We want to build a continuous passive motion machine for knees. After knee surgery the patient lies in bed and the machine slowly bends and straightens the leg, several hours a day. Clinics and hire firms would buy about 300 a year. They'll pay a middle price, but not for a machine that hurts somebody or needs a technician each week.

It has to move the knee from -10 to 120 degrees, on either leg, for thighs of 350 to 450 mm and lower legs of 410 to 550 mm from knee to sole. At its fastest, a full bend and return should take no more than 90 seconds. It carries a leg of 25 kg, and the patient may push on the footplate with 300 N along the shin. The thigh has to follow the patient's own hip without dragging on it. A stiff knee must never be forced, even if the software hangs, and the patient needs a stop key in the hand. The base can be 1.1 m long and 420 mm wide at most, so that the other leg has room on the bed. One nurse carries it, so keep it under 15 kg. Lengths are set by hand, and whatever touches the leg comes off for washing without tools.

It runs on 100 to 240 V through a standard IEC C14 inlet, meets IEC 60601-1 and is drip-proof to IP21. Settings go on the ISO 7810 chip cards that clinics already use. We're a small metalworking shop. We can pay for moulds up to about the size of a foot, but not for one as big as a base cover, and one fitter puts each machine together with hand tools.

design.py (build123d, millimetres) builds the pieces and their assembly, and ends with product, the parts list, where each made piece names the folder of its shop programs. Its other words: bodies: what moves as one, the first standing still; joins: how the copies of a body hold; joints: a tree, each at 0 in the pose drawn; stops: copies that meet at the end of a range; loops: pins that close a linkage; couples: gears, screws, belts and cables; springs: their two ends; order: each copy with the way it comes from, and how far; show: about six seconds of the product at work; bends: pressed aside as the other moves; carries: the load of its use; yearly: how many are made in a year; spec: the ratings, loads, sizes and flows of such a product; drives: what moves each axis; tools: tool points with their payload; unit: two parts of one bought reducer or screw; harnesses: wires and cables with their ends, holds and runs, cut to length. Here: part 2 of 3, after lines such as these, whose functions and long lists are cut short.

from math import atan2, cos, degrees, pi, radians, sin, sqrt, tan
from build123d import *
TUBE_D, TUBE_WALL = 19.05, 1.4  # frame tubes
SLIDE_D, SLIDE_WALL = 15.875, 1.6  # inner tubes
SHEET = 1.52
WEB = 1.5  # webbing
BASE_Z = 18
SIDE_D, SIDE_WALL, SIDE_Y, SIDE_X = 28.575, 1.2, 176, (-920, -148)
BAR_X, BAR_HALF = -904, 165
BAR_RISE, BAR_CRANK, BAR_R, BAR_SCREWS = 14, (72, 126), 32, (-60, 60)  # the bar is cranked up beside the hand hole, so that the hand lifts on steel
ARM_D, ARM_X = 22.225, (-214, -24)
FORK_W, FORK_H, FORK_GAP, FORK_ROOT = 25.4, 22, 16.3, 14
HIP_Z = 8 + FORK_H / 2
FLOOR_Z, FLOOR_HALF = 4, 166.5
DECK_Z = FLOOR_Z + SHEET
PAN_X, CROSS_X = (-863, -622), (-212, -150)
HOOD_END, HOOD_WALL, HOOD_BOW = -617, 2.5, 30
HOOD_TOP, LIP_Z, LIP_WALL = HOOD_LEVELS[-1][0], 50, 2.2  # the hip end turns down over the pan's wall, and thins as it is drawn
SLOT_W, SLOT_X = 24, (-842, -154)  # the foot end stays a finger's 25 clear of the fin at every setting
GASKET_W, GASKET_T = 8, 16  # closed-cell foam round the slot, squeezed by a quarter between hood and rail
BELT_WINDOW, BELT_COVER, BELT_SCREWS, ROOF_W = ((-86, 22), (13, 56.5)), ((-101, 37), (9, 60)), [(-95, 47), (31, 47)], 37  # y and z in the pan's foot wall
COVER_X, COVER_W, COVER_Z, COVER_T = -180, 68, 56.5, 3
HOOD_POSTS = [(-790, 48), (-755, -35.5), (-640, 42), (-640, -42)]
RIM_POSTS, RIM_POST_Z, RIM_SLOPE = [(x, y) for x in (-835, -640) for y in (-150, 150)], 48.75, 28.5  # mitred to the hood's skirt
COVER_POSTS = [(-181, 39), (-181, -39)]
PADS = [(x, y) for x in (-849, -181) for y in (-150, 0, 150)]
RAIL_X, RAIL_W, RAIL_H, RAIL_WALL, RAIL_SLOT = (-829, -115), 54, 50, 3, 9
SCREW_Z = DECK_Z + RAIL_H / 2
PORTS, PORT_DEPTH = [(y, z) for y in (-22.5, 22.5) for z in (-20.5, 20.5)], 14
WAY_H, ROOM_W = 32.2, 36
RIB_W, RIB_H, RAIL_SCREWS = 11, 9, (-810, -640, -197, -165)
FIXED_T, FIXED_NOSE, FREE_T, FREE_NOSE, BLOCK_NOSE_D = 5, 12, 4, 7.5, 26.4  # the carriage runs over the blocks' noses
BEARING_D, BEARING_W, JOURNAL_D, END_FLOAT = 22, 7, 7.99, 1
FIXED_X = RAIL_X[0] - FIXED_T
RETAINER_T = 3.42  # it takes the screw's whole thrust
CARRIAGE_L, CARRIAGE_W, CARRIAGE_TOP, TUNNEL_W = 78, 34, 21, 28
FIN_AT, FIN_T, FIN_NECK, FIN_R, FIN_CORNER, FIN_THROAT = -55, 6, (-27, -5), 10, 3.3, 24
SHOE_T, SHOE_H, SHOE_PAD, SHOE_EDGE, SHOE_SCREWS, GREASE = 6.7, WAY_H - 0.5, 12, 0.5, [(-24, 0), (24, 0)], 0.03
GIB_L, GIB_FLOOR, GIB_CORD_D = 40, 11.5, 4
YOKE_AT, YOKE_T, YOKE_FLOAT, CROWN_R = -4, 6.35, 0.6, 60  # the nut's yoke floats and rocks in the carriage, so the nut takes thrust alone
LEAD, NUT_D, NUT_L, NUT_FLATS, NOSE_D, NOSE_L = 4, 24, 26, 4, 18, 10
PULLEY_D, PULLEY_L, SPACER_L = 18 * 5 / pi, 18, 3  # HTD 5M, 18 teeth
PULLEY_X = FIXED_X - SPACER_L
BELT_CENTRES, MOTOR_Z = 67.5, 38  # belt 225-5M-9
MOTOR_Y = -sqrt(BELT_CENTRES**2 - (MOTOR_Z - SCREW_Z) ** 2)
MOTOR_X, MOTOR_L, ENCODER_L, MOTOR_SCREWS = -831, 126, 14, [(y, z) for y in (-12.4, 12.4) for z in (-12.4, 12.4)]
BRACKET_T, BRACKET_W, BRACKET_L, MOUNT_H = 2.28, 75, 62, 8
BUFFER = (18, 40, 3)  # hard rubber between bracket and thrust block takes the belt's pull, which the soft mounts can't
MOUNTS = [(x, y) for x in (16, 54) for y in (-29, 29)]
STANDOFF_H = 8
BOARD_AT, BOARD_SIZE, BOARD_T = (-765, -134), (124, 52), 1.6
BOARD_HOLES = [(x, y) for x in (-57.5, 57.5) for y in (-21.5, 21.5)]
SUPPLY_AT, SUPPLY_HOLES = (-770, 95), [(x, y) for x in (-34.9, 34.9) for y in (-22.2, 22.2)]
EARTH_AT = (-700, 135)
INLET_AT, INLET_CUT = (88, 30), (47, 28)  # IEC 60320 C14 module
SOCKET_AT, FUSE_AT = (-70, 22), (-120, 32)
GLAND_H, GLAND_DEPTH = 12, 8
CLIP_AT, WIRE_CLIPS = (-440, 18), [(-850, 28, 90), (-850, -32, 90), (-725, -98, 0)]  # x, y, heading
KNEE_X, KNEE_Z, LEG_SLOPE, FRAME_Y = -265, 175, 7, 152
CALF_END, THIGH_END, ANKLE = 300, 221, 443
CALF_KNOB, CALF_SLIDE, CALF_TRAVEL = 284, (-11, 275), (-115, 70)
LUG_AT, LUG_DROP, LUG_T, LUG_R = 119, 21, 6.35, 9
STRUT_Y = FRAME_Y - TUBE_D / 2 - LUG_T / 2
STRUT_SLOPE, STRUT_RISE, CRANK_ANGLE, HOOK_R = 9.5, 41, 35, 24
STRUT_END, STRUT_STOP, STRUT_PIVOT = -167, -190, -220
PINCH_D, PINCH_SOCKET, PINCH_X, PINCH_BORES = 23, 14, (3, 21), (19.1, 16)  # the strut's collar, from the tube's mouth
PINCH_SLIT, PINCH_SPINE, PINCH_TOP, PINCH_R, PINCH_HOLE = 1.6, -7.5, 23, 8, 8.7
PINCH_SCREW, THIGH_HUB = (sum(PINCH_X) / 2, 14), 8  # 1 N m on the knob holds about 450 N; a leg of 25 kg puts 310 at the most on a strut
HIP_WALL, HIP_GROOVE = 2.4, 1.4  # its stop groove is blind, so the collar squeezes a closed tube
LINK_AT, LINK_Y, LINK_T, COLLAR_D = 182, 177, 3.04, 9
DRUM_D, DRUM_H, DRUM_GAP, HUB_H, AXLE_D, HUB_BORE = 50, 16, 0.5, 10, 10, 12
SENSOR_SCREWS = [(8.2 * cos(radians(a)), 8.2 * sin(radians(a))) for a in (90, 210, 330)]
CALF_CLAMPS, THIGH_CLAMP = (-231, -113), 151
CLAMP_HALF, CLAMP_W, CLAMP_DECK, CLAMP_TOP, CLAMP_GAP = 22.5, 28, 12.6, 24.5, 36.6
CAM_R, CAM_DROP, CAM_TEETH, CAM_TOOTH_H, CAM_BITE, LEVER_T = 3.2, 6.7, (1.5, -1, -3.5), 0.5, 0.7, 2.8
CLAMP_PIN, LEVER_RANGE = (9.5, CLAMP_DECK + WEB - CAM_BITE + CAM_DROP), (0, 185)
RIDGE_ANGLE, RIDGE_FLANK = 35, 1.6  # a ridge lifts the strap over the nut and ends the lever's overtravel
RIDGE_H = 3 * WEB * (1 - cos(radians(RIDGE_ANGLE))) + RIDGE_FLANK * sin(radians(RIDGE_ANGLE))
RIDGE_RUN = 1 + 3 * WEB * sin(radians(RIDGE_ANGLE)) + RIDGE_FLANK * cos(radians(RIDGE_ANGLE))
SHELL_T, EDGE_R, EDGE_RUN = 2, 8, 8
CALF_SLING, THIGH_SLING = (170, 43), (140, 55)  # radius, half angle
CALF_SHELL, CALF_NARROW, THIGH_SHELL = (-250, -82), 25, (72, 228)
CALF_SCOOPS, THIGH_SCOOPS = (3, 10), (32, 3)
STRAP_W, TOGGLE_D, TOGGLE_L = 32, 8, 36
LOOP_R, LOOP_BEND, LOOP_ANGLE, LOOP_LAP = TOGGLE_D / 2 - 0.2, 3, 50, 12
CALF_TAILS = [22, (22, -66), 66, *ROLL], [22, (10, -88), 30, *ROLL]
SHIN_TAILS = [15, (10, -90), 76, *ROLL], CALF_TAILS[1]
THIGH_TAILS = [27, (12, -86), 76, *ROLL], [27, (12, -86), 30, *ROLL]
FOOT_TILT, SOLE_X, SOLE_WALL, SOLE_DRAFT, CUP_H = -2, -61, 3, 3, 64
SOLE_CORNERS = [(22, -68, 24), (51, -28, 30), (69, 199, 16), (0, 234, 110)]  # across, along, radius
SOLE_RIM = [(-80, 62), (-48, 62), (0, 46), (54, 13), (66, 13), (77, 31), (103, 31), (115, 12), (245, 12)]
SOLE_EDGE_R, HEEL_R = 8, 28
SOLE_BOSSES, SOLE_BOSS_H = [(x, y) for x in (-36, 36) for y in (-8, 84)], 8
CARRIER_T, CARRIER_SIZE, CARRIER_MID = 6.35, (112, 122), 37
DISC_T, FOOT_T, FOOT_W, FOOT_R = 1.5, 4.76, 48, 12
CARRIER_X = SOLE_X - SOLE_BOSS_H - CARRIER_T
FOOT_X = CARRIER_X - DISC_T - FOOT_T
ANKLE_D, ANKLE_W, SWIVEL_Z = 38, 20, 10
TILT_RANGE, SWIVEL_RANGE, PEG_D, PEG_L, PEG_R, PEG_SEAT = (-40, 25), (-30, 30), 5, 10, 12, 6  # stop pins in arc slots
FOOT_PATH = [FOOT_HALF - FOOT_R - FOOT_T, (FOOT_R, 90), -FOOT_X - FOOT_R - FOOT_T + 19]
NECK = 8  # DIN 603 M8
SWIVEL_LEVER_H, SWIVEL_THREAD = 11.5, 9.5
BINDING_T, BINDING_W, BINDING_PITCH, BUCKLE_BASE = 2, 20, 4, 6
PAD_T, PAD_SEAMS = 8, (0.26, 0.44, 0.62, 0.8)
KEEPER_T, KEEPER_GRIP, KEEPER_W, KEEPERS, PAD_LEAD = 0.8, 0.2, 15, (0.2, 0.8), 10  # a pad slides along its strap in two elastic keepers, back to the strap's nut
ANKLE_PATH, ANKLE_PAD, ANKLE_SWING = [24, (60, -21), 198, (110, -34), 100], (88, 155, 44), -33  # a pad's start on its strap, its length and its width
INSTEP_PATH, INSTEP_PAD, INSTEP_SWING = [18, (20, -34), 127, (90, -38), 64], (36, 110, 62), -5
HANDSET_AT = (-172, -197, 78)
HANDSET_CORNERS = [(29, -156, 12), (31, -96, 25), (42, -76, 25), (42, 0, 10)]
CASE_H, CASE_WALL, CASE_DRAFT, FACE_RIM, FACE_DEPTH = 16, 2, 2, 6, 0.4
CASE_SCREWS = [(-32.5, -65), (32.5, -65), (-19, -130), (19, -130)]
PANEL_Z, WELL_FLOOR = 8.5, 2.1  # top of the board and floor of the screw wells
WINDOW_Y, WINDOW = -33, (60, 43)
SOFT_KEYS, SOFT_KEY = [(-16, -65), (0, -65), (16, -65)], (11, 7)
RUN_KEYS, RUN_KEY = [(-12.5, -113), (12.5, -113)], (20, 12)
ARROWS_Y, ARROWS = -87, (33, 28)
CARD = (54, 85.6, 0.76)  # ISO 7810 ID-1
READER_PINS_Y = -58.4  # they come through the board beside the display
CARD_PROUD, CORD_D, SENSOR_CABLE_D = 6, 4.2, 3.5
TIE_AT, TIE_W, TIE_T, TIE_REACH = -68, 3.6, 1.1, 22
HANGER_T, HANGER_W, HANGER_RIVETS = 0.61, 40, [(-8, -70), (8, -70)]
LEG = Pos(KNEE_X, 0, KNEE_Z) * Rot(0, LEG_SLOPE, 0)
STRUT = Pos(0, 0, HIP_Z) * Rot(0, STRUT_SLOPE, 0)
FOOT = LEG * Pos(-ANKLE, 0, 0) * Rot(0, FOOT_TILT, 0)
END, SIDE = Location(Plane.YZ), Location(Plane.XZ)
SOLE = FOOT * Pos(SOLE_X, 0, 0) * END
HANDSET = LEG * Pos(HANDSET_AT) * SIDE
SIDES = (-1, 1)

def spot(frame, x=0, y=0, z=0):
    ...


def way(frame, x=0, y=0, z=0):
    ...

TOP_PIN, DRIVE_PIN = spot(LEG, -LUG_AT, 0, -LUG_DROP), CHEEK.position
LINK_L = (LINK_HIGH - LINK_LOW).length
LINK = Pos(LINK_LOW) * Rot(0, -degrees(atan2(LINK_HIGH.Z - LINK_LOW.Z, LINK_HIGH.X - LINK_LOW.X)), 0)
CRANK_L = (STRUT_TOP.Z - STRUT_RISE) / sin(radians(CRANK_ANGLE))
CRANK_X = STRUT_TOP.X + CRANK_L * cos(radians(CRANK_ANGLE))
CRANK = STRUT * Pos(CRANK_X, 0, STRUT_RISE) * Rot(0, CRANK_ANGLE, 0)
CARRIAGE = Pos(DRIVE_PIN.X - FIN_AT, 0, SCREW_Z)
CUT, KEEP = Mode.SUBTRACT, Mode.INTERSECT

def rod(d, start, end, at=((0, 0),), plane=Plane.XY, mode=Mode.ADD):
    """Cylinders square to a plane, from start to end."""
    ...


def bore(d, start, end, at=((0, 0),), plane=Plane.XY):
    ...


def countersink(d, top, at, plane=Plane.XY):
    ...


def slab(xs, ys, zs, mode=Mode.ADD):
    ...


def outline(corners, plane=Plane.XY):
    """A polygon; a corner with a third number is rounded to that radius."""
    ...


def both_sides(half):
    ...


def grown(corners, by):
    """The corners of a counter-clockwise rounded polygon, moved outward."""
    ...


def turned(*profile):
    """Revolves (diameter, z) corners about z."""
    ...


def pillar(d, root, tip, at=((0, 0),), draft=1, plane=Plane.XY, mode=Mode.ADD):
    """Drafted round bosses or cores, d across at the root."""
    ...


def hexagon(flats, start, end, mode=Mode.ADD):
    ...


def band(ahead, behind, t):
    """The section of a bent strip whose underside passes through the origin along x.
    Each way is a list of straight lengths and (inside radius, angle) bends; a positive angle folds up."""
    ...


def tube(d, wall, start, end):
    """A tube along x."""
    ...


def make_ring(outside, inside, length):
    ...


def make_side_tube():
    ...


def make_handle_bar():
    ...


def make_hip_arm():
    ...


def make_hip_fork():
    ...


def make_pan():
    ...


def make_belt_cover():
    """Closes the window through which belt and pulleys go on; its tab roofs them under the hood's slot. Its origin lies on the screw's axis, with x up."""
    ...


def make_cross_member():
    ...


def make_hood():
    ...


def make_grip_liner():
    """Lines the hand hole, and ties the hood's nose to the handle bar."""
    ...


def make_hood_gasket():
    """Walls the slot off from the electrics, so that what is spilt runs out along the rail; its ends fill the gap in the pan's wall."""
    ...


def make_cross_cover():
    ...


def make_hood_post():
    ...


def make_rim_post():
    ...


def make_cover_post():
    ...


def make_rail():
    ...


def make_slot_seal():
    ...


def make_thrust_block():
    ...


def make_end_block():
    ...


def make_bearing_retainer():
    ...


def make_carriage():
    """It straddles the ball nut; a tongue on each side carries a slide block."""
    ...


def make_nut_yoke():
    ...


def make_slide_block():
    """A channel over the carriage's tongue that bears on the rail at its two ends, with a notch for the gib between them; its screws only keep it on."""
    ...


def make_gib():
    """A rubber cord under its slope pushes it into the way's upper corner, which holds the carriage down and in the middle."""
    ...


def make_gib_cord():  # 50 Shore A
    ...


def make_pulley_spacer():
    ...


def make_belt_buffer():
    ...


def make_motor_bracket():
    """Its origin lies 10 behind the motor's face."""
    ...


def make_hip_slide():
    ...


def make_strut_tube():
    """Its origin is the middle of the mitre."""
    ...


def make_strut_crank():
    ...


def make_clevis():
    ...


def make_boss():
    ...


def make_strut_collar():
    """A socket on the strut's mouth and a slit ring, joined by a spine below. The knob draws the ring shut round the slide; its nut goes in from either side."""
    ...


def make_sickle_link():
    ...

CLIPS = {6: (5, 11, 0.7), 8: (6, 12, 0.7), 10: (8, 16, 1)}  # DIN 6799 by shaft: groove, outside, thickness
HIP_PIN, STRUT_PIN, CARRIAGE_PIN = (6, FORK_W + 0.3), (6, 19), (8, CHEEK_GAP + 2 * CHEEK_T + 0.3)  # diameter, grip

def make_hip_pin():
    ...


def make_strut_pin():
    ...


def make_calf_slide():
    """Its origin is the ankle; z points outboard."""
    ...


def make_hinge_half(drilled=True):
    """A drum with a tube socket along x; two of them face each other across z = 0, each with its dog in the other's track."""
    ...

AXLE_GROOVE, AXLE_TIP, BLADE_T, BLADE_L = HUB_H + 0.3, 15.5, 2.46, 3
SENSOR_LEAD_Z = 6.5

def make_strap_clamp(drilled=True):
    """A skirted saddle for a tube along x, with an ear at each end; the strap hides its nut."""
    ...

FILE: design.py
def make_clamp_lever(drilled=True):
    """A toothed cam on a pin along x; shut, its nose points down and its tongue to -y. Its mould parts at the pin's height."""
    a, root = CLAMP_GAP / 2 - 0.3, CAM_TOOTH_H - CAM_DROP
    teeth = [corner for y in CAM_TEETH for corner in ((y + 1, root), (y + 0.3, -CAM_DROP), (y - 0.3, -CAM_DROP), (y - 0.6, root))]
    with BuildPart(mode=Mode.PRIVATE) as mould:
        for s in SIDES:
            extrude(outline(both_sides([(a, -34, 11), (a, CAM_R + 1)])), CAM_DROP + 1, dir=(0, 0, s), taper=1)
    with BuildPart() as part:
        slab((-a - 1, a + 1), (-35, 0), (-LEVER_T / 2, LEVER_T / 2))
        rod(2 * CAM_R, -a - 1, a + 1, plane=Plane.YZ)
        extrude(outline([(CAM_R, 0), *teeth, (CAM_TEETH[-1] - 1, 0)], Plane.YZ), a + 1, both=True)
        add(mould.part, mode=KEEP)
        if drilled:
            bore(3.2, -a - 1, a + 1, plane=Plane.YZ)
    return part.part


def sling_paths(sling, tails):
    """A strap from the near clamp: under the shell and out through the far clamp, and the near tail."""
    r, angle = sling
    flat = FRAME_Y - (r + EDGE_R + WEB) * sin(radians(angle)) - EDGE_RUN * cos(radians(angle))
    off = [(WEB, -RIDGE_ANGLE), RIDGE_FLANK, (WEB, RIDGE_ANGLE)]
    half = [*off, flat - RIDGE_RUN, (EDGE_R, -angle), EDGE_RUN]
    near, far = ([*off, tail[0] - RIDGE_RUN, *tail[1:]] for tail in tails)
    return [1, *half, (r, 2 * angle), *half[::-1], 2, *far], [1, *near]


def sling_bottom(sling):
    r, angle = sling
    return CLAMP_DECK + WEB - (r + EDGE_R + WEB) * (1 - cos(radians(angle))) - EDGE_RUN * sin(radians(angle))


def toggle_at(tail):
    """How far outboard and how high the middle of a tail's loop lies."""
    flat, (r, angle), run = tail[:3]
    a, lift = radians(-angle), r + WEB + LOOP_R
    return FRAME_Y + flat + lift * sin(a) + run * cos(a), CLAMP_DECK - r + lift * cos(a) - run * sin(a)


def make_strap(sling, tails):
    with BuildPart() as part:
        extrude(band(*sling_paths(sling, tails), WEB), STRAP_W / 2, both=True)
    return part.part


def make_shin_strap():
    return make_strap(CALF_SLING, SHIN_TAILS)


def make_calf_strap():
    return make_strap(CALF_SLING, CALF_TAILS)


def make_thigh_strap():
    return make_strap(THIGH_SLING, THIGH_TAILS)


def make_strap_toggle():
    with BuildPart() as part:
        tube(TOGGLE_D, 1.5, -TOGGLE_L / 2, TOGGLE_L / 2)
    return part.part


def make_shell(r, ends, angles, scoops):
    """A trough along x with its underside through the origin; angles: how far it wraps to each side at its two ends; scoops: how far these are hollowed."""
    half = [r * sin(radians(a)) for a in angles]
    plan = outline([(ends[0] + scoops[0], 0, 200), (ends[0], -half[0], 6), (ends[1], -half[1], 6), (ends[1] - scoops[1], 0, 200), (ends[1], half[1], 6), (ends[0], half[0], 6)], Plane.XY.offset(-1))
    skin = Face.extrude(Edge.make_three_point_arc((ends[0] - 1, -r, r), (ends[0] - 1, 0, 0), (ends[0] - 1, r, r)), (ends[1] - ends[0] + 2, 0, 0))
    face = (skin & Solid.extrude(plan, (0, 0, r))).faces()[0]
    with BuildPart() as part:
        thicken(face, SHELL_T, normal_override=(0, 0, 1))
    return part.part


def make_calf_shell():
    return make_shell(CALF_SLING[0], CALF_SHELL, (CALF_NARROW, CALF_SLING[1] + 2), CALF_SCOOPS)


def make_thigh_shell():
    return make_shell(THIGH_SLING[0], THIGH_SHELL, (THIGH_SLING[1], THIGH_SLING[1]), THIGH_SCOOPS)


# ---- Foot
def make_ankle_hub():
    with BuildPart() as part:
        rod(ANKLE_D, -ANKLE_W / 2, ANKLE_W / 2)
        chamfer(part.edges().sort_by(Axis.Z)[-1], 1)
        bore(8.2, -ANKLE_W, ANKLE_W)
        bore(16, CALF_SLIDE[0] - 0.5, ANKLE_D, plane=Plane.YZ)
        bore(PEG_D, -ANKLE_W / 2, PEG_SEAT + 1 - ANKLE_W / 2, [(0, s * PEG_R) for s in SIDES])  # one for each hand
    return part.part


def make_friction_disc():
    with BuildPart() as part:
        rod(ANKLE_D, 0, DISC_T)
        bore(11.6, 0, DISC_T)
        bore(PEG_D + 0.1, 0, DISC_T, [(0, -PEG_R)])
    return part.part


def stop_slot(plane, depth, angles):
    """An arc slot for a stop pin that lies on the plane's -y."""
    with BuildSketch(plane, mode=Mode.PRIVATE) as slot:
        with BuildLine(mode=Mode.PRIVATE):
            arc = CenterArc((0, 0), PEG_R, angles[0] - 89.1, angles[1] - angles[0] - 1.8)
        SlotArc(arc, PEG_D + 0.4)
    extrude(slot.sketch, depth, both=True, mode=CUT)


def square_hole(plane, depth):
    half = NECK / 2 + 0.15
    extrude(outline(both_sides([(half, -half), (half, half)]), plane), depth, both=True, mode=CUT)


def make_foot_bracket():
    """A U whose back lies on z = 0, with its arms toward the ankles."""
    w, eye = FOOT_W / 2, -FOOT_X
    with BuildPart() as part:
        extrude(band(FOOT_PATH, FOOT_PATH, FOOT_T), w, both=True)
        extrude(outline(both_sides([(w + 1, -1), (w + 1, 20), (w, 20), (17, eye + 18, 16)]), Plane.YZ), FRAME_Y, both=True, mode=KEEP)
        square_hole(Plane((0, 0, eye), (0, 1, 0), (1, 0, 0)), FRAME_Y)
        stop_slot(Plane((0, 0, eye), (0, 0, -1), (1, 0, 0)), FRAME_Y, [-FOOT_TILT - a for a in TILT_RANGE[::-1]])
        bore(8.3, 0, FOOT_T, [(0, SWIVEL_Z)])
        stop_slot(Plane((0, SWIVEL_Z, 0)), 2 * FOOT_T, SWIVEL_RANGE)
    return part.part


def make_foot_carrier():
    with BuildPart() as part:
        with BuildSketch():
            with Locations((0, CARRIER_MID)):
                RectangleRounded(*CARRIER_SIZE, 6)
            with Locations((0, 54)):
                RectangleRounded(70, 36, 8, mode=CUT)
        extrude(amount=CARRIER_T)
        square_hole(Plane((0, SWIVEL_Z, 0)), 10)
        bore(PEG_D, 0, CARRIER_T, [(0, SWIVEL_Z - PEG_R)])
        bore(4.5, 0, CARRIER_T, SOLE_BOSSES)
        countersink(9, CARRIER_T, SOLE_BOSSES)
    return part.part


def sole_body(inset, top=CUP_H):
    """The footplate's drafted outside, or with an inset the room in it; the sole sweeps up into the heel cup."""
    lean, heel = tan(radians(SOLE_DRAFT)), SOLE_CORNERS[0][1]
    body = Solid.make_loft([outline(grown(both_sides(SOLE_CORNERS), z * lean - inset), Plane.XY.offset(z)).outer_wire() for z in (inset - 1, top)], ruled=True)
    side = grown([(heel + HEEL_R / 2, 0, 1.5 * HEEL_R), (300, 0, 5), (300, 100, 5), (heel + HEEL_R / 2 - 100, 100, 5)], -inset)
    body = (body & Solid.extrude(outline(side, Plane.YZ.offset(-130)), (260, 0, 0))).solid()
    walls = [f for f in body.faces() if abs(f.normal_at().Z) < 0.1]
    floor = [f for f in body.faces() if f.normal_at().Z < -0.1]
    return body.fillet(SOLE_EDGE_R - inset, [e for f in floor for e in f.edges() if any(e in w.edges() for w in walls)])


def over_rim():
    """All that lies above the footplate's rim."""
    edge = [(-140, SOLE_RIM[0][1]), *[(*p, 8) for p in SOLE_RIM[1:-1]], (300, SOLE_RIM[-1][1])]
    return Solid.extrude(outline([*edge, (300, 120), (-140, 120)], Plane.YZ.offset(-130)), (260, 0, 0))


def anchor(corner, share, z, side):
    """A strap's screw on the footplate's wall, a share of the way from one corner to the next; z points out, x away from the sole."""
    a, b = (Vector(side * c[0], c[1]) for c in SOLE_CORNERS[corner : corner + 2])
    out, lean = Vector(b.Y - a.Y, a.X - b.X).normalized() * side, tan(radians(SOLE_DRAFT))
    return Plane(a + (b - a) * share + out * z * lean + Vector(0, 0, z), out * lean + Vector(0, 0, 1), out - Vector(0, 0, lean))


HEEL_ANCHORS, INSTEP_ANCHORS = [anchor(0, 0.54, 49, s) for s in SIDES], [anchor(1, 0.52, 21, s) for s in SIDES]


def make_footplate(drilled=True):
    with BuildPart() as part:
        add(sole_body(0))
        add(sole_body(SOLE_WALL, CUP_H + 2), mode=CUT)
        add(over_rim(), mode=CUT)
        pillar(10.6, 0, -SOLE_BOSS_H, SOLE_BOSSES)
        bore(5, -SOLE_BOSS_H, 0.5, SOLE_BOSSES)  # for M4 inserts
        for plane in HEEL_ANCHORS + INSTEP_ANCHORS if drilled else []:
            bore(4.2, -5, 1, plane=plane)
    return part.part


def make_pad(length, width):
    """A quilted cushion; its back lies on z = 0."""
    w = width / 2
    with BuildPart() as part:
        extrude(outline([(0, 4 - w, 14), (length / 2, -w - 2, 200), (length, 4 - w, 12), (length, w - 4, 12), (length / 2, w + 2, 200), (0, w - 4, 14)]), PAD_T, taper=3)
        fillet(part.edges().group_by(Axis.Z)[-1], 4)
        bore(5, -width, width, [(share * length, PAD_T) for share in PAD_SEAMS], Plane.XZ)
    return part.part


def make_ankle_pad():
    return make_pad(*ANKLE_PAD[1:])


def make_instep_pad():
    return make_pad(*INSTEP_PAD[1:])


KEEPER_RUN, KEEPER_R = (BINDING_W - BINDING_T) / 2, BINDING_T / 2 - KEEPER_GRIP
KEEPER_PATH = [KEEPER_RUN, (KEEPER_R, 180), KEEPER_RUN - 0.1]


def make_pad_keeper():
    """A loop of elastic that is stretched round the strap; its ends meet on the pad."""
    with BuildPart() as part:
        extrude(band(KEEPER_PATH, KEEPER_PATH, KEEPER_T), KEEPER_W / 2, both=True)
    return part.part


def on_strap(path, run):
    """The place on a foot strap's underside that lies a run from its screw."""
    place = Location()
    for step in path:
        if isinstance(step, tuple):
            centre = step[0] + BINDING_T if step[1] > 0 else -step[0]
            length = min(run, centre * radians(step[1]))
            place *= Pos(0, 0, centre) * Rot(0, -degrees(length / centre), 0) * Pos(0, 0, -centre)
        else:
            length = min(run, step)
            place *= Pos(length, 0, 0)
        run -= length
    return place


# ---- Handset: x across, y up, z toward the user; the shells part at z = 0
def case_body(inset, side):
    depth = CASE_H - inset
    wires = [outline(grown(both_sides(HANDSET_CORNERS), -inset - z * tan(radians(CASE_DRAFT))), Plane.XY.offset(side * z)).outer_wire() for z in (0, depth)]
    body = Solid.make_loft(wires, ruled=True)
    return body.fillet(4.5 - inset, body.edges().group_by(Axis.Z)[-1 if side > 0 else 0])


def case_half(side):
    add(case_body(0, side))
    for x in (-29.5, 29.5):  # the lugs that guard the card
        extrude(outline([(x - 1.8, -1), (x + 1.8, -1), (x + 1.5, 7), (x - 1.5, 7)]), 7, dir=(0, 0, side), taper=2)
    add(case_body(CASE_WALL, side), mode=CUT)
    bore(8, 140, 160, plane=Plane.XZ)


def ovals(size, more, at, z):
    with BuildSketch(Plane.XY.offset(z), mode=Mode.PRIVATE) as sketch:
        with Locations(*at):
            Ellipse(size[0] / 2 + more, size[1] / 2 + more)
    return sketch.sketch


def make_handset_front():
    ceiling = CASE_H - CASE_WALL
    with BuildPart() as part:
        case_half(1)
        extrude(outline(grown(both_sides(HANDSET_CORNERS), -FACE_RIM), Plane.XY.offset(CASE_H)), -FACE_DEPTH, mode=CUT)
        pillar(6.4, ceiling + 0.5, PANEL_Z, CASE_SCREWS)
        bore(2.3, PANEL_Z, ceiling + 0.8, CASE_SCREWS)
        slab((-WINDOW[0] / 2, WINDOW[0] / 2), (WINDOW_Y - WINDOW[1] / 2, WINDOW_Y + WINDOW[1] / 2), (ceiling, CASE_H), CUT)
        for size, at in ((SOFT_KEY, SOFT_KEYS), (RUN_KEY, RUN_KEYS), (ARROWS, [(0, ARROWS_Y)])):
            extrude(ovals(size, 0.25, at, ceiling), CASE_WALL, mode=CUT)
        slab((-CARD[0] / 2 - 0.4, CARD[0] / 2 + 0.4), (-4, 1), (0, 1.4), CUT)
    return part.part


def make_handset_back():
    top = PANEL_Z - BOARD_T
    with BuildPart() as part:
        case_half(-1)
        pillar(10.2, 1 - CASE_H, top, CASE_SCREWS, 0.6)
        pillar(6.8, -CASE_H, top - WELL_FLOOR, CASE_SCREWS, 0.6, mode=CUT)
        bore(3.2, 0, top, CASE_SCREWS)
        bore(3.2, -CASE_H, CASE_WALL - CASE_H, HANGER_RIVETS)
    return part.part


def make_key(size, switches=((0, 0),)):
    """A silicone key whose skirt stands on the board, hollow over its switches."""
    skirt, top = CASE_H - CASE_WALL - PANEL_Z, CASE_H + 1.2 - PANEL_Z
    with BuildPart() as part:
        extrude(ovals(size, 0, [(0, 0)], 0), top)
        fillet(part.edges().sort_by(Axis.Z)[-1], 0.8)
        extrude(ovals(size, 1.5, [(0, 0)], 0), skirt)
        extrude(ovals(size, 0.5, [(0, 0)], 0), skirt - 1, mode=CUT)
        rod(3, 2.2, skirt, switches)  # plungers
        if len(switches) > 1:
            revolve(outline([(5, top - 1), (6.5, top - 1), (6.5, top), (5, top)], Plane.XZ), Axis.Z, mode=CUT)
            with Locations((0, 0, top)), PolarLocations(11, 4, 45):
                Box(10, 1.5, 2, mode=CUT)
    return part.part


ARROW_SWITCHES = [(0, 0), (10, 0), (0, 10), (-10, 0), (0, -10)]


def make_soft_key():
    return make_key(SOFT_KEY)


def make_run_key():
    return make_key(RUN_KEY)


def make_arrow_pad():
    return make_key(ARROWS, ARROW_SWITCHES)


HANGER_R, HANGER_WRAP, HANGER_BEND = TUBE_D / 2 - 0.3, 15, 3.2  # a spring clip, a little closer than the tube
CLAMP_SPACE = CALF_CLAMPS[1] - CALF_CLAMPS[0] - 2 * CLAMP_HALF
SHELF_W, SHELF_Z, SHELF_NOTCH = CLAMP_SPACE + 7, 15, CLAMP_W + 0.7  # its shelf forks round an ear of each strap clamp and keeps the handset upright
HANGER_DROP = HANDSET_AT[2] + HANGER_RIVETS[0][1]
HANGER_REACH = -HANDSET_AT[1] - FRAME_Y - CASE_H
HANGER_PATHS = [HANGER_DROP + 4, (HANGER_BEND, 90), HANGER_REACH - HANGER_R - 2 * (HANGER_BEND + HANGER_T), (HANGER_BEND, 90), 4,
                (HANGER_R, -180 - HANGER_WRAP), 1.5, (HANGER_BEND, 60), 4], [SHELF_Z - HANGER_DROP - HANGER_BEND, (HANGER_BEND, 90), HANGER_REACH + SHELF_NOTCH / 2 + 1]


def make_hanger():
    with BuildPart() as part:
        extrude(band(*HANGER_PATHS, HANGER_T), SHELF_W / 2, both=True)
        for s in SIDES:
            slab((-2, 60), (s * HANGER_W / 2, s * SHELF_W), (-1, 60), CUT)
            slab((-20, -2), (s * (CLAMP_SPACE / 2 - 0.4), s * SHELF_W), (HANGER_REACH - SHELF_NOTCH / 2, HANGER_REACH + SHELF_NOTCH / 2), CUT)
        bore(3.2, 0, HANGER_T, [(0, x) for x, _ in HANGER_RIVETS])
    return part.part


HANDSET_BOARD = grown(both_sides([(29, -142, 8), *HANDSET_CORNERS[1:]]), -3.5)


def make_handset_board():
    with BuildPart() as part:
        extrude(outline(HANDSET_BOARD), BOARD_T)
        bore(3.2, 0, BOARD_T, CASE_SCREWS)
    return part.part


def make_motor_board():
    with BuildPart() as part:
        with BuildSketch():
            RectangleRounded(*BOARD_SIZE, 2)
        extrude(amount=BOARD_T)
        bore(3.2, 0, BOARD_T, BOARD_HOLES)
    return part.part


# ---- Standard parts
def shank(d, length):
    turned((0, 0), (d, 0), (d, 0.1 * d - length), (0.8 * d, -length), (0, -length))


def make_button_screw(d, length):  # ISO 7380
    head, high, key = {3: (5.7, 1.65, 2), 4: (7.6, 2.2, 2.5), 5: (9.5, 2.75, 3), 6: (10.5, 3.3, 4)}[d]
    with BuildPart() as part:
        shank(d, length)
        turned((0, 0), (head, 0), (head, 0.15 * high), (0.8 * head, 0.6 * high), (0.45 * head, high), (0, high))
        hexagon(key, 0.4 * high, high, CUT)
    return part.part


def make_sunk_screw(d, length):  # ISO 10642
    with BuildPart() as part:
        shank(d, length)
        turned((0, 0), (2.24 * d, 0), (d, -0.62 * d), (0, -0.62 * d))
        hexagon(0.64 * d, -0.44 * d, 0, CUT)
    return part.part


def make_pan_screw(d, length, pointed=False):  # ISO 7045, or pointed for plastics
    head, high = 1.9 * d, 0.82 * d
    with BuildPart() as part:
        tip = [(d, 0.8 * d - length), (0.2 * d, -length)] if pointed else [(d, 0.1 * d - length), (0.8 * d, -length)]
        turned((0, high), (0.62 * head, high), (head, 0.55 * high), (head, 0), (d, 0), *tip, (0, -length))
        slab((-0.45 * d, 0.45 * d), (-0.3, 0.3), (0.4 * high, high), CUT)
        slab((-0.3, 0.3), (-0.45 * d, 0.45 * d), (0.4 * high, high), CUT)
    return part.part


def make_set_screw(d, length, dog=0):  # ISO 4026, or ISO 4028 with a dog point
    with BuildPart() as part:
        shank(d, length - dog)
        if dog:
            rod(4, -length, 0)
        hexagon(d / 2, -2, 0, CUT)
    return part.part


def make_nut(d, flats, high):
    with BuildPart() as part:
        hexagon(flats, 0, high)
        bore(d, 0, high)
    return part.part


def make_clip(d):  # DIN 6799
    groove, outside, t = CLIPS[d]
    with BuildPart() as part:
        rod(outside, 0, t)
        bore(groove, 0, t)
        slab((0, outside), (-0.42 * groove, 0.42 * groove), (0, t), CUT)
    return part.part


def make_plain(d, start, end):
    with BuildPart() as part:
        rod(d, start, end)
    return part.part


def make_clinch_nut(d, body, high, collar):
    with BuildPart() as part:
        turned((d, high), (body, high), (body, 0), (collar, 0), (collar, -0.9), (d, -0.9))
    return part.part


def make_lever_pin():  # solid; its knurl, drawn plain, holds in the ear that it enters first
    with BuildPart() as part:
        turned((0, 0), (3.08, 0), (3.08, 4), (2.98, 4), (2.98, 2 * CLAMP_HALF - 0.5), (2.4, 2 * CLAMP_HALF), (0, 2 * CLAMP_HALF))
    return part.part


def make_rubber_foot(d, high):
    with BuildPart() as part:
        turned((0, 0), (d, 0), (0.84 * d, -high), (0, -high))
    return part.part


def make_coach_bolt(length):  # DIN 603 M8
    with BuildPart() as part:
        shank(8, length)
        turned((0, 0), (20, 0), (20, 0.8), (15, 3), (7, 4.4), (0, 4.5))
        slab((-NECK / 2, NECK / 2), (-NECK / 2, NECK / 2), (-4.4, 0))
    return part.part


def make_tube_plug(d, wall, head):
    with BuildPart() as part:
        rod(d, 0, head)
        fillet(part.edges().sort_by(Axis.Z)[-1], 0.7 * head)
        rod(d - 2 * wall + 0.08, -7, 0)
        bore(d - 2 * wall - 4, -7, 0)
    return part.part


def make_knob(d, high, stud=0, hub=0):
    """A fluted knob standing on z = 0, with an M6 stud or an M8 bush."""
    with BuildPart() as part:
        turned((0, 0), (0.55 * d, 0), (0.6 * d, hub + 3), (d, hub + 4), (d, high - 1.5), (d - 3, high), (0.6 * d, high), (0.55 * d, high - 1), (0, high - 1))
        bore(0.08 * d, 0, high, [(0.51 * d * cos(k * pi / 10), 0.51 * d * sin(k * pi / 10)) for k in range(20)])
        if stud:
            shank(6, stud)
        else:
            bore(8, 0, high - 3)
    return part.part


def make_swivel_lever():
    with BuildPart() as part:
        turned((0, 0), (18, 0), (18, 2), (22, 3), (20, SWIVEL_LEVER_H), (0, SWIVEL_LEVER_H))
        extrude(outline([(0, -9), (104, -6, 5), (104, 6, 5), (0, 9)], Plane.XY.offset(4)), SWIVEL_LEVER_H - 4.3)
        bore(8, 0, SWIVEL_THREAD)
    return part.part


def make_buckle():
    """The strap runs through over the base, which has an M4 bush, and under the lever and its sprung pawl."""
    w, roof = BINDING_W / 2 + 0.5, BUCKLE_BASE + BINDING_T + 0.8
    with BuildPart() as part:
        extrude(outline([(-10, -14, 6), (22, -14, 8), (22, 14, 8), (-10, 14, 6)]), 14)
        fillet(part.edges().group_by(Axis.Z)[-1], 3)
        slab((-10, 22), (-w, w), (BUCKLE_BASE, roof), CUT)
        slab((-10, 5), (-w, w), (BUCKLE_BASE, 14), CUT)
        lever = [(12, roof), (12, 15.5, 3), (-11, 16.5, 1), (-11, 14, 1), (3, 12, 2), (7, roof), (7, BUCKLE_BASE + BINDING_T - 0.6)]
        extrude(outline(lever, Plane.XZ), w - 1, both=True)
        bore(4, 0, BUCKLE_BASE)
    return part.part


def make_ladder_strap(path, pad):
    """It lies open; its teeth run to the tip from where the pad ends when that is slid right back."""
    length = sum(step[0] * radians(abs(step[1])) if isinstance(step, tuple) else step for step in path)
    notch = outline([(0, BINDING_T + 0.1), (2.6, BINDING_T - 0.7), (2.6, BINDING_T + 0.1)], Plane.XZ)
    with BuildPart() as part:
        extrude(band(path, [10], BINDING_T), BINDING_W / 2, both=True)
        bore(4.2, 0, BINDING_T)
        extrude([on_strap(path, run) * notch for run in range(PAD_LEAD + pad[1], int(length) - 8, BINDING_PITCH)], BINDING_W, both=True, mode=CUT)
    return part.part


# ---- Bought units: outer shapes without teeth, balls or windings, in two pieces where one part moves in the other
SCREW_X = (PULLEY_X - PULLEY_L - 4, RAIL_X[1] - FREE_NOSE + END_FLOAT + BEARING_W)
FLAT = 3.5


def make_ball_screw():
    with BuildPart() as part:
        rod(JOURNAL_D, *SCREW_X, plane=Plane.YZ)
        rod(12, FIXED_X + 2 * BEARING_W, SCREW_X[1] - BEARING_W, plane=Plane.YZ)
        rod(8.008, SCREW_X[1] - BEARING_W, SCREW_X[1], plane=Plane.YZ)  # 8 m5
        slab((PULLEY_X - 6, PULLEY_X), (-4, 4), (FLAT, 5), CUT)
    return part.part


def make_ball_nut():
    with BuildPart() as part:
        rod(NUT_D, 0, NUT_L)
        rod(NOSE_D, -NOSE_L, 0)
        bore(12.1, -NOSE_L, NUT_L)
        for s in SIDES:
            slab((s * 11, s * 13), (-12, 12), (NUT_L - NUT_FLATS, NUT_L), CUT)
    return part.part


BELT_IN = PULLEY_D - 1.14


def make_pulley():
    with BuildPart() as part:
        turned((8, 0), (18, 0), (18, 6), (32, 6), (32, 7), (BELT_IN, 7), (BELT_IN, 17), (32, 17), (32, PULLEY_L), (8, PULLEY_L))
        bore(4, -10, 0, [(0, 3)], Plane.XZ)
    return part.part


def make_belt():
    with BuildPart() as part:
        with BuildSketch():
            with Locations((BELT_CENTRES / 2, 0)):
                SlotCenterToCenter(BELT_CENTRES, BELT_IN + 3.4)
                SlotCenterToCenter(BELT_CENTRES, BELT_IN, mode=CUT)
        extrude(amount=9)
    return part.part


def make_gearmotor():
    with BuildPart() as part:
        turned((0, 2), (22, 2), (22, 0), (42, 0), (42, -40), (40, -40), (40, -42), (42, -42), (42, ENCODER_L - MOTOR_L), (38, ENCODER_L - MOTOR_L), (38, -MOTOR_L), (0, -MOTOR_L))
        bore(8.05, -14, 2)
        bore(4, -8, 0, MOTOR_SCREWS)
    return part.part


def make_motor_shaft():
    with BuildPart() as part:
        rod(JOURNAL_D, -14, MOTOR_X - PULLEY_X + PULLEY_L)
        slab((-4, 4), (FLAT, 5), (5, 30), CUT)
    return part.part


def make_rubber_mount():
    with BuildPart() as part:
        rod(15, 0, MOUNT_H)
        rod(4, MOUNT_H, MOUNT_H + 8)
        bore(4, 0, 5)
    return part.part


def make_supply():
    """Potted in its case, with a shrouded header at each end."""
    with BuildPart() as part:
        extrude(outline(both_sides([(28, -25.4, 2), (28, 25.4, 2)])), 27)
        slab((-38.1, 38.1), (-25.4, 25.4), (0, BOARD_T))
        for x in (-33, 33):
            slab((x - 4.3, x + 4.3), (-8, 8), (BOARD_T, 11))
        bore(3.3, 0, BOARD_T, SUPPLY_HOLES)
    return part.part


def make_inlet():
    """IEC 60320 C14 with a fuse drawer and a rocker switch; z points out of the panel."""
    w, h = INLET_CUT[0] / 2 - 0.1, INLET_CUT[1] / 2 - 0.1
    with BuildPart() as part:
        slab((-w, w), (-h, h), (-24, 0))
        extrude(outline(both_sides([(w + 2, -h - 2, 2), (w + 2, h + 2, 2)])), 2.5)
        for s in SIDES:
            extrude(outline([(s * w, -SHEET - 0.1), (s * (w + 0.6), -SHEET - 0.1), (s * w, -8)], Plane.XZ), 5, both=True)
        extrude(outline([(-22, -12), (-10, -12), (-6, -8), (-6, 8), (-10, 12), (-22, 12)], Plane.XY.offset(2.5)), -18, mode=CUT)
        for x, y in ((-16, -7), (-16, 7), (-12, 0)):
            slab((x - 2, x + 2), (y - 1, y + 1), (-16, -2))
        slab((-3, 6), (-11, 11), (2.5, 3.5))
        extrude(outline([(-9, 2.5), (9, 2.5), (9, 6.5), (0, 4), (-9, 4)], Plane.YZ.offset(10)), 11)
    return part.part


def make_panel_part(d, high, depth, hole=0, hole_depth=0):
    """A round M12 panel fitting with its head above z = 0."""
    with BuildPart() as part:
        turned((0, high), (d - 2, high), (d, high - 1), (d, 0), (12, 0), (12, -depth), (0, -depth))
        if hole:
            bore(hole, high - hole_depth, high)
    return part.part


def make_sensor_gland():
    seat = ARM_D - 2 * SLIDE_WALL
    with BuildPart() as part:
        turned((0, GLAND_H), (12, GLAND_H), (15, GLAND_H - 2), (15, 3), (ARM_D, 3), (ARM_D, 0), (seat - 2, 0), (seat - 2, -GLAND_DEPTH), (0, -GLAND_DEPTH))
        for z in (-2, -4.5, -7):
            rod(seat + 0.08, z, z - 0.8)
        bore(seat - 5, -GLAND_DEPTH, 0)
        bore(SENSOR_CABLE_D, 0, GLAND_H)
    return part.part


def make_cord_plug():
    with BuildPart() as part:
        turned((0, -9), (9, -9), (9, 0), (12, 0), (12, 20), (10, 22), (10, 26), (6, 34), (0, 34))
    return part.part


def make_cord_clip(d):
    with BuildPart() as part:
        slab((-9, 9), (-9, 9), (0, 1.5))
        slab((-5, 5), (-d / 2 - 1.5, d / 2 + 1.5), (0, d + 3))
        bore(d, -9, 9, [(0, 1.6 + d / 2)], Plane.YZ)
    return part.part


def make_bend_relief():
    with BuildPart() as part:
        turned((CORD_D, -4.4), (11, -4.4), (11, -2.4), (8, -2.4), (8, 0), (11, 0), (7, 14), (CORD_D, 14))
    return part.part


def make_display():
    with BuildPart() as part:
        slab((-WINDOW[0] / 2 - 2, WINDOW[0] / 2 + 2), (-WINDOW[1] / 2 - 2, WINDOW[1] / 2 + 2), (0, CASE_H - CASE_WALL - PANEL_Z - 0.3))
    return part.part


def make_card_reader():
    end = CARD_PROUD - CARD[1]
    with BuildPart() as part:
        slab((-29.5, 29.5), (-52, -12), (-1.2, PANEL_Z - BOARD_T))
        slab((14, 29.5), (READER_PINS_Y - 1.5, -52), (-1.2, PANEL_Z - BOARD_T))
        slab((-8, 8), (end - 2, -52), (-1.2, 2.5))
        slab((-CARD[0] / 2 - 0.1, CARD[0] / 2 + 0.1), (end, 0), (0.3, 0.3 + CARD[2]), CUT)
    return part.part


def make_chip_card():
    with BuildPart() as part:
        with BuildSketch():
            RectangleRounded(*CARD[:2], 3.2)
        extrude(amount=CARD[2])
    return part.part


def make_sensor():
    with BuildPart() as part:
        rod(22, 0, 14)
        rod(10.4, -1.4, 0)
        bore(6.05, -1.4, 8)
        bore(2.5, 0, 5, SENSOR_SCREWS)
    return part.part


def make_sensor_shaft():
    with BuildPart() as part:
        rod(6, AXLE_TIP + 0.3, DRUM_H + SHEET + 8)
        slab((-2.7, 2.7), (-BLADE_T / 2, BLADE_T / 2), (AXLE_TIP - BLADE_L + 0.4, DRUM_H))
        slab((-3, 3), (-0.6, 0.6), (0, DRUM_H + 4), CUT)  # the slit blade springs against the axle's slot, without backlash
    return part.part


def make_cable(start, corners, end, d, stub=0):
    """A cable that rounds each corner from the middle of one stretch to that of the next, and ends in a straight stub."""
    knots = [start, *[(a + b) / 2 for a, b in zip(corners, corners[1:])], end]
    with BuildPart() as part:
        with BuildSketch(Plane(start, z_dir=corners[0] - start)):
            Circle(d / 2)
        sweep(path=Wire([Edge.make_bezier(*p, weights=[1, sqrt(0.5), 1]) for p in zip(knots, corners, knots[1:])]))
        if stub:
            rod(d, 0, stub, plane=Plane(end, z_dir=end - corners[-1]))
    return part.part


def make_coil(through, ends, d, outside, turns, tails, stub=0):
    """The coiled stretch of a retractile cord, which runs out straight over its tails."""
    axis, count = Edge.make_spline([Vector(p) for p in through], tangents=ends), 4 * turns
    shares = [(tails[0] + (axis.length - sum(tails)) * k / count) / axis.length for k in range(count + 1)]
    frames = [Plane(axis @ t, (axis % t).cross(Vector(0, 1, 1)), axis % t).location for t in shares]
    wound = [spot(frame * Rot(0, 0, 90 * k), (outside - d) / sqrt(2)) for k, frame in enumerate(frames)]
    lead = [axis @ (run / axis.length) for run in range(20, tails[0] - 8, 20)]
    return make_cable(axis @ 0, [axis @ 0 + ends[0] * 7, *lead, *wound, axis @ 1 - ends[1] * 7], axis @ 1, d, stub)

def make_cable_tie():
    """Round a frame tube along z, with a spacer that holds the cable off it at +x."""
    with BuildPart() as part:
        slab((0, TIE_REACH), (-2.4, 2.4), (-TIE_W / 2, TIE_W / 2))
        for d, x in ((TUBE_D, 0), (SENSOR_CABLE_D, TIE_REACH)):
            rod(d + 2 * TIE_T, -TIE_W / 2, TIE_W / 2, [(x, 0)])
            bore(d, -TIE_W, TIE_W, [(x, 0)])
    return part.part


def make_coil_grommet():
    with BuildPart() as part:
        turned((0, -4.3), (9, -4.3), (9, -2.8), (6, -2.8), (6, 0), (9, 0), (5.5, 5), (0, 5))
    return part.part


def make_rivet(d, grip):
    with BuildPart() as part:
        head = [(1.75 * d, 0), (1.5 * d, 0.3 * d), (0.8 * d, 0.54 * d), (0, 0.6 * d)]
        turned(*[(w, -grip - z) for w, z in head[::-1]], (d, -grip), (d, 0), *head)
    return part.part


# ---- Places
FLIP, FOOTWARD = Rot(180, 0, 0), END * Rot(0, 180, 0)


def across(frame, x, y, z, side):
    """A place on one side frame whose z points outboard."""
    return frame * Pos(x, side * y, z) * Rot(-90 * side, 0, 0)


def up(z):
    return Pos(0, 0, z)


BASE = Location()
THRUST_END, FREE_END = Pos(RAIL_X[0], 0, SCREW_Z) * FOOTWARD, Pos(RAIL_X[1], 0, SCREW_Z) * END
BEARINGS = [THRUST_END * up(FIXED_T - k * BEARING_W) for k in (2, 1)]
END_BEARING = FREE_END * up(END_FLOAT - FREE_NOSE)
YOKE = CARRIAGE * END * up(YOKE_AT - YOKE_T / 2)
MOTOR = Pos(MOTOR_X, MOTOR_Y, MOTOR_Z) * FOOTWARD
PULLEYS = [Pos(PULLEY_X, 0, SCREW_Z) * FOOTWARD, Pos(PULLEY_X, MOTOR_Y, MOTOR_Z) * FOOTWARD]
SHOES = [CARRIAGE * Rot(0, 0, a) * SIDE * up(CARRIAGE_W / 2) for a in (0, 180)]
BELT_SEATS = [Pos(PAN_X[0], y, z) * END for y, z in BELT_SCREWS]
MOUNT_SEATS = [Pos(MOTOR_X + x, MOTOR_Y + y, DECK_Z) for x, y in MOUNTS]
STANDOFFS = [Pos(at[0] + x, at[1] + y, FLOOR_Z) for at, holes in ((BOARD_AT, BOARD_HOLES), (SUPPLY_AT, SUPPLY_HOLES)) for x, y in holes]
INLET, SOCKET, FUSE = (Pos(PAN_X[1], *at) * END for at in (INLET_AT, SOCKET_AT, FUSE_AT))
GLAND = Pos(ARM_X[0], -STRUT_Y, HIP_Z) * FOOTWARD  # from the near hip arm's end the stretched coil passes outboard of the strut
CORD_CLIPS = [Pos(CLIP_AT[0], -RAIL_W / 2, CLIP_AT[1]) * SIDE, *[Pos(x, y, DECK_Z) * Rot(0, 0, a) for x, y, a in WIRE_CLIPS]]
RELIEF = HANDSET * Pos(0, HANDSET_CORNERS[0][1], 0) * SIDE
HIPS = [across(STRUT, 0, STRUT_Y, 0, s) for s in SIDES]
TOPS = [across(LEG, -LUG_AT, STRUT_Y, -LUG_DROP, s) for s in SIDES]
PINCHES = [across(STRUT, STRUT_END + PINCH_SCREW[0], STRUT_Y, STRUT_RISE + PINCH_SCREW[1], s) for s in SIDES]
CALF_KNOBS = [across(LEG, -CALF_KNOB, FRAME_Y, 0, s) for s in SIDES]
STOPS = [*[STRUT * Pos(STRUT_STOP, s * STRUT_Y, STRUT_RISE) * FLIP for s in SIDES], *[k * FLIP for k in CALF_KNOBS]]
STOP_HEADS = [SLIDE_D / 2 - HIP_GROOVE + 12.15] * 2 + [17.3] * 2  # in a blind groove the screw is run home and eased back
LINK_EYES = [across(LINK, x, LINK_Y, 0, s) for x in (0, LINK_L) for s in SIDES]
FIN_EYE = Pos(DRIVE_PIN) * SIDE
KNEES = [LEG * Pos(0, s * FRAME_Y, 0) * SIDE for s in SIDES]
LIDS = [KNEES[0] * FLIP * up(DRUM_H), KNEES[1] * FLIP * up(DRUM_H), KNEES[1] * up(DRUM_H)]
CAP = KNEES[0] * up(DRUM_H)
GROMMET = CAP * Pos(0, 0.25 - DRUM_D / 2, SENSOR_LEAD_Z) * SIDE
TIE = LEG * Pos(TIE_AT, -FRAME_Y, 0) * END * Rot(0, 0, 180)
TIED = spot(TIE, TIE_REACH, 0, TIE_W / 2)
KNEE_LOOP = [(18, -175, -49), (30, -173, -37), (18, -170, -29), (-5, -169, -29), (-40, -169, -22), (-66, -162, -21), (-86, -164, -18), (-86, -173, -2)]
KNEE_LEAD = spot(GROMMET, z=5), [spot(GROMMET, z=16), *[spot(LEG, *p) for p in KNEE_LOOP], TIED - way(LEG, TIE_W + 4)], TIED - way(LEG, TIE_W)
KNEE_COIL = [TIED, (-303, -179, 166), (-280, -184, 136), (-288, -182, 106), (-294, -172, 76), (-280, -155, 56), (-260, -143, 40), spot(GLAND, z=GLAND_H)]
KNEE_COIL_ENDS = [way(LEG, x=1), way(GLAND, z=-1)]
CORD_COIL = [(-310, -148, 36), (-246, -176, 41), (-203, -207, 36), (-162, -238, 22), (-123, -263, 11), (-70, -280, 9)]
CORD_COIL_ENDS = [Vector(0.8, -0.6, 0), Vector(1, 0, 0)]
CLAMPS = [LEG * Pos(x, s * FRAME_Y, 0) * Rot(0, 0, 90 + 90 * s) for x in (*CALF_CLAMPS, THIGH_CLAMP) for s in SIDES]
LEVER_PINS = [p * Pos(-CLAMP_HALF, *CLAMP_PIN) * END for p in CLAMPS]
STRAPS = [p * up(CLAMP_DECK + RIDGE_H) * Rot(0, 0, 90) for p in CLAMPS[::2]]
TOGGLES = [LEG * Pos(x, s * toggle_at(tail)[0], toggle_at(tail)[1]) for x, tails in zip((*CALF_CLAMPS, THIGH_CLAMP), (SHIN_TAILS, CALF_TAILS, THIGH_TAILS)) for s, tail in zip(SIDES, tails)]
ANKLES = [across(LEG, -ANKLE, FRAME_Y, 0, s) for s in SIDES]
HUB_FACES = [a * up(-ANKLE_W / 2) * Rot(0, 0, 90 + 90 * s) for a, s in zip(ANKLES, SIDES)]  # -y points down
CARRIER = FOOT * Pos(CARRIER_X + CARRIER_T, 0, 0) * FOOTWARD
SWIVEL = FOOT * Pos(CARRIER_X, 0, SWIVEL_Z) * FOOTWARD
BUCKLES = [SOLE * anchors[0].location * Rot(0, 0, a) for anchors, a in ((HEEL_ANCHORS, 0), (INSTEP_ANCHORS, -20))]
BINDINGS = [SOLE * anchors[1].location * Rot(0, 0, a) for anchors, a in ((HEEL_ANCHORS, ANKLE_SWING), (INSTEP_ANCHORS, INSTEP_SWING))]
FOOT_PADS = [p * on_strap(path, pad[0]) * FLIP * up(KEEPER_T - KEEPER_GRIP) for p, path, pad in zip(BINDINGS, (ANKLE_PATH, INSTEP_PATH), (ANKLE_PAD, INSTEP_PAD))]

if __name__ == "__main__":
    side_tube, hip_arm, hip_fork, seal, shoe = make_side_tube(), make_hip_arm(), make_hip_fork(), make_slot_seal(), make_slide_block()
    hip_slide, calf_slide, link, half, clamp, lever = make_hip_slide(), make_calf_slide(), make_sickle_link(), make_hinge_half(), make_strap_clamp(), make_clamp_lever()
    assembly = Compound(children=[
        *[Pos(0, s * SIDE_Y, BASE_Z) * Rot(90 - 90 * s, 0, 0) * side_tube for s in SIDES],  # Side tube
        Pos(BAR_X, 0, BASE_Z) * Rot(0, 0, 90) * make_handle_bar(),  # Handle bar-1
        Pos(sum(PAN_X) / 2, 0, FLOOR_Z) * make_pan(),  # Pan-1
        Pos(sum(CROSS_X) / 2, 0, FLOOR_Z) * make_cross_member(),  # Cross member-1
        *[Pos(0, s * STRUT_Y, HIP_Z) * hip_arm for s in SIDES],  # Hip arm
        *[Pos(0, s * STRUT_Y, HIP_Z) * hip_fork for s in SIDES],  # Hip fork
        *[Pos(x, s * SIDE_Y, BASE_Z) * out * make_tube_plug(SIDE_D, SIDE_WALL, 4) for x, out in zip(SIDE_X, (FOOTWARD, END)) for s in SIDES],  # Base plug
        *[Pos(x, y, FLOOR_Z) * make_rubber_foot(20, FLOOR_Z) for x, y in PADS],  # Base pad
        *[Pos(ARM_X[1] + 5, s * STRUT_Y, HIP_Z - FORK_H / 2) * make_rubber_foot(10, HIP_Z - FORK_H / 2) for s in SIDES],  # Fork pad
        BASE * make_hood(),  # Hood-1
        BASE * make_grip_liner(),  # Grip liner-1
        *[Pos(BAR_X, y, BASE_Z + BAR_RISE - SLIDE_D / 2) * FLIP * make_pan_screw(3.5, 25, True) for y in BAR_SCREWS],  # Grip screw
        Pos(SLOT_X[0], 0, (DECK_Z + RAIL_H + HOOD_TOP - HOOD_WALL - GASKET_T) / 2) * Rot(0, 0, -90) * make_hood_gasket(),  # Hood gasket-1
        Pos(COVER_X, 0, COVER_Z) * Rot(0, 0, 90) * make_cross_cover(),  # Cross cover-1
        *[Pos(x, y, DECK_Z) * make_hood_post() for x, y in HOOD_POSTS],  # Hood post
        *[Pos(x, y, DECK_Z) * Rot(0, 0, 90 if y > 0 else -90) * make_rim_post() for x, y in RIM_POSTS],  # Rim post
        *[Pos(x, y, DECK_Z) * make_cover_post() for x, y in COVER_POSTS],  # Cover post
        *[Pos(x, y, FLOOR_Z) * FLIP * make_pan_screw(3.5, 13, True) for x, y in HOOD_POSTS + RIM_POSTS + COVER_POSTS],  # Cover screw
        Pos(PAN_X[0] - SHEET, 0, SCREW_Z) * END * Rot(0, 0, 90) * make_belt_cover(),  # Belt cover-1
        *[p * up(SHEET) * make_clinch_nut(3, 6.3, 1.5, 4.2) for p in BELT_SEATS],  # Belt cover nut
        *[p * up(-SHEET) * FLIP * make_pan_screw(3, 6) for p in BELT_SEATS],  # Belt cover screw

        Pos(RAIL_X[0], 0, SCREW_Z) * make_rail(),  # Rail-1
        *[Pos(sum(SLOT_X) / 2, 0, DECK_Z + RAIL_H) * Rot(0, 0, a) * seal for a in (180, 0)],  # Slot seal
        THRUST_END * make_thrust_block(),  # Thrust block-1
        FREE_END * make_end_block(),  # End block-1
        THRUST_END * up(FIXED_T) * make_bearing_retainer(),  # Bearing retainer-1
        *[THRUST_END * Pos(x, y, FIXED_T + RETAINER_T) * make_button_screw(4, 20) for x, y in PORTS],  # Thrust block screw
        *[FREE_END * Pos(x, y, FREE_T) * make_button_screw(4, 16) for x, y in PORTS],  # End block screw
        *[Pos(x, 0, FLOOR_Z) * FLIP * make_button_screw(5, 10) for x in RAIL_SCREWS],  # Rail screw
        *[b * make_ring(BEARING_D, 13.1, BEARING_W) for b in BEARINGS],  # Thrust bearing outer
        *[b * make_ring(12.5, 8, BEARING_W) for b in BEARINGS],  # Thrust bearing inner
        END_BEARING * make_ring(BEARING_D, 13.1, BEARING_W),  # End bearing outer-1
        END_BEARING * make_ring(12.5, 8, BEARING_W),  # End bearing inner-1
        up(SCREW_Z) * make_ball_screw(),  # Ball screw-1
        YOKE * up(YOKE_T) * make_ball_nut(),  # Ball nut-1
        YOKE * make_nut_yoke(),  # Nut yoke-1
        CARRIAGE * make_carriage(),  # Carriage-1
        *[p * shoe for p in SHOES],  # Slide block
        *[p * Pos(x, y, SHOE_T - 0.3) * make_sunk_screw(3, 8) for p in SHOES for x, y in SHOE_SCREWS],  # Slide block screw
        *[p * Pos(0, WAY_H / 2 - GREASE, (RAIL_W - CARRIAGE_W) / 2 - RAIL_WALL - GREASE) * make_gib() for p in SHOES],  # Gib
        *[p * Pos(0, GIB_FLOOR + GIB_CORD_D / 2, GIB_CORD_D / 2) * make_gib_cord() for p in SHOES],  # Gib cord
        FIN_EYE * up(-FIN_T / 2) * make_ring(10, 8, FIN_T),  # Fin bush-1
        THRUST_END * up(FIXED_T) * make_pulley_spacer(),  # Pulley spacer-1
        Pos(FIXED_X + BUFFER[0] / 2, -RAIL_W / 2, SCREW_Z) * SIDE * make_belt_buffer(),  # Belt buffer-1
        *[p * make_pulley() for p in PULLEYS],  # Pulley
        *[p * Pos(0, FLAT + 5, 3) * Rot(-90, 0, 0) * make_set_screw(4, 5) for p in PULLEYS],  # Pulley screw
        PULLEYS[0] * up(PULLEY_L) * make_nut(8, 13, 4),  # Spindle nut-1
        PULLEYS[0] * up(7.5) * Rot(0, 0, degrees(atan2(MOTOR_Z - SCREW_Z, -MOTOR_Y))) * make_belt(),  # Belt-1
        MOTOR * make_gearmotor(),  # Gearmotor-1
        MOTOR * make_motor_shaft(),  # Motor shaft-1
        Pos(MOTOR_X + 10, MOTOR_Y, DECK_Z + MOUNT_H) * make_motor_bracket(),  # Motor bracket-1
        *[MOTOR * Pos(x, y, BRACKET_T) * make_button_screw(4, 8) for x, y in MOTOR_SCREWS],  # Motor screw with thread lock
        *[p * make_rubber_mount() for p in MOUNT_SEATS],  # Motor mount
        *[p * up(-SHEET) * FLIP * make_button_screw(4, 6) for p in MOUNT_SEATS],  # Mount screw
        *[p * up(MOUNT_H + BRACKET_T) * make_nut(4, 7, 5) for p in MOUNT_SEATS],  # Mount nut

        *[p * make_ring(4.2, 3, STANDOFF_H) for p in STANDOFFS],  # Standoff
        Pos(*BOARD_AT, FLOOR_Z + STANDOFF_H) * make_motor_board(),  # Motor board-1
        Pos(*SUPPLY_AT, FLOOR_Z + STANDOFF_H) * make_supply(),  # Power supply-1
        *[p * up(STANDOFF_H + BOARD_T) * make_pan_screw(3, 6) for p in STANDOFFS],  # Board screw
        Pos(*EARTH_AT, FLOOR_Z) * make_plain(4, 0, 12),  # Earth stud-1
        Pos(*EARTH_AT, DECK_Z + 0.8) * make_ring(8, 4.3, 0.5),  # Earth washer-1
        Pos(*EARTH_AT, DECK_Z + 1.3) * make_nut(4, 7, 3.2),  # Earth nut-1
        INLET * make_inlet(),  # Mains inlet-1
        SOCKET * make_panel_part(15, 2, 14, 9, 10),  # Handset socket-1
        FUSE * make_panel_part(15, 8, 28),  # Fuse holder-1
        GLAND * make_sensor_gland(),  # Sensor gland-1
        *[p * up(-SHEET - 3) * make_nut(12, 15, 3) for p in (SOCKET, FUSE)],  # Panel nut
        SOCKET * up(2) * make_cord_plug(),  # Cord plug-1
        *[p * make_cord_clip(CORD_D) for p in CORD_CLIPS],  # Cord clip

        *[STRUT * Pos(0, s * STRUT_Y, 0) * hip_slide for s in SIDES],  # Hip slide
        *[p * up(-8) * make_ring(8, 6, 16) for p in HIPS],  # Hip bush
        *[p * up(FORK_W / 2) * FLIP * make_hip_pin() for p in HIPS],  # Hip pin
        *[STRUT * Pos(CRANK_X, s * STRUT_Y, STRUT_RISE) * make_strut_tube() for s in SIDES],  # Strut tube
        *[CRANK * Pos(0, s * STRUT_Y, 0) * make_strut_crank() for s in SIDES],  # Strut crank
        *[CRANK * Pos(-CRANK_L, s * STRUT_Y, 0) * Rot(0, -90, 0) * make_clevis() for s in SIDES],  # Clevis
        *[p * up(9.4) * FLIP * make_strut_pin() for p in TOPS],  # Strut pin
        *[p * up(head - grip - 0.75) * make_clip(6) for places, head, grip in ((HIPS, FORK_W / 2, HIP_PIN[1]), (TOPS, 9.4, STRUT_PIN[1])) for p in places],  # Pin clip
        *[p * up(TUBE_D / 2) * make_boss() for p in STOPS + CALF_KNOBS],  # Boss
        *[p * up(head) * make_set_screw(6, 12, 3) for p, head in zip(STOPS, STOP_HEADS)],  # Stop screw
        *[STRUT * Pos(STRUT_END, s * STRUT_Y, STRUT_RISE) * make_strut_collar() for s in SIDES],  # Strut collar
        *[p * up(-PINCH_D / 2) * FLIP * make_clinch_nut(6, 11, 4, PINCH_HOLE) for p in PINCHES],  # Collar nut
        *[p * up(PINCH_D / 2) * make_knob(34, 17 + THIGH_HUB, 30, THIGH_HUB) for p in PINCHES],  # Thigh knob
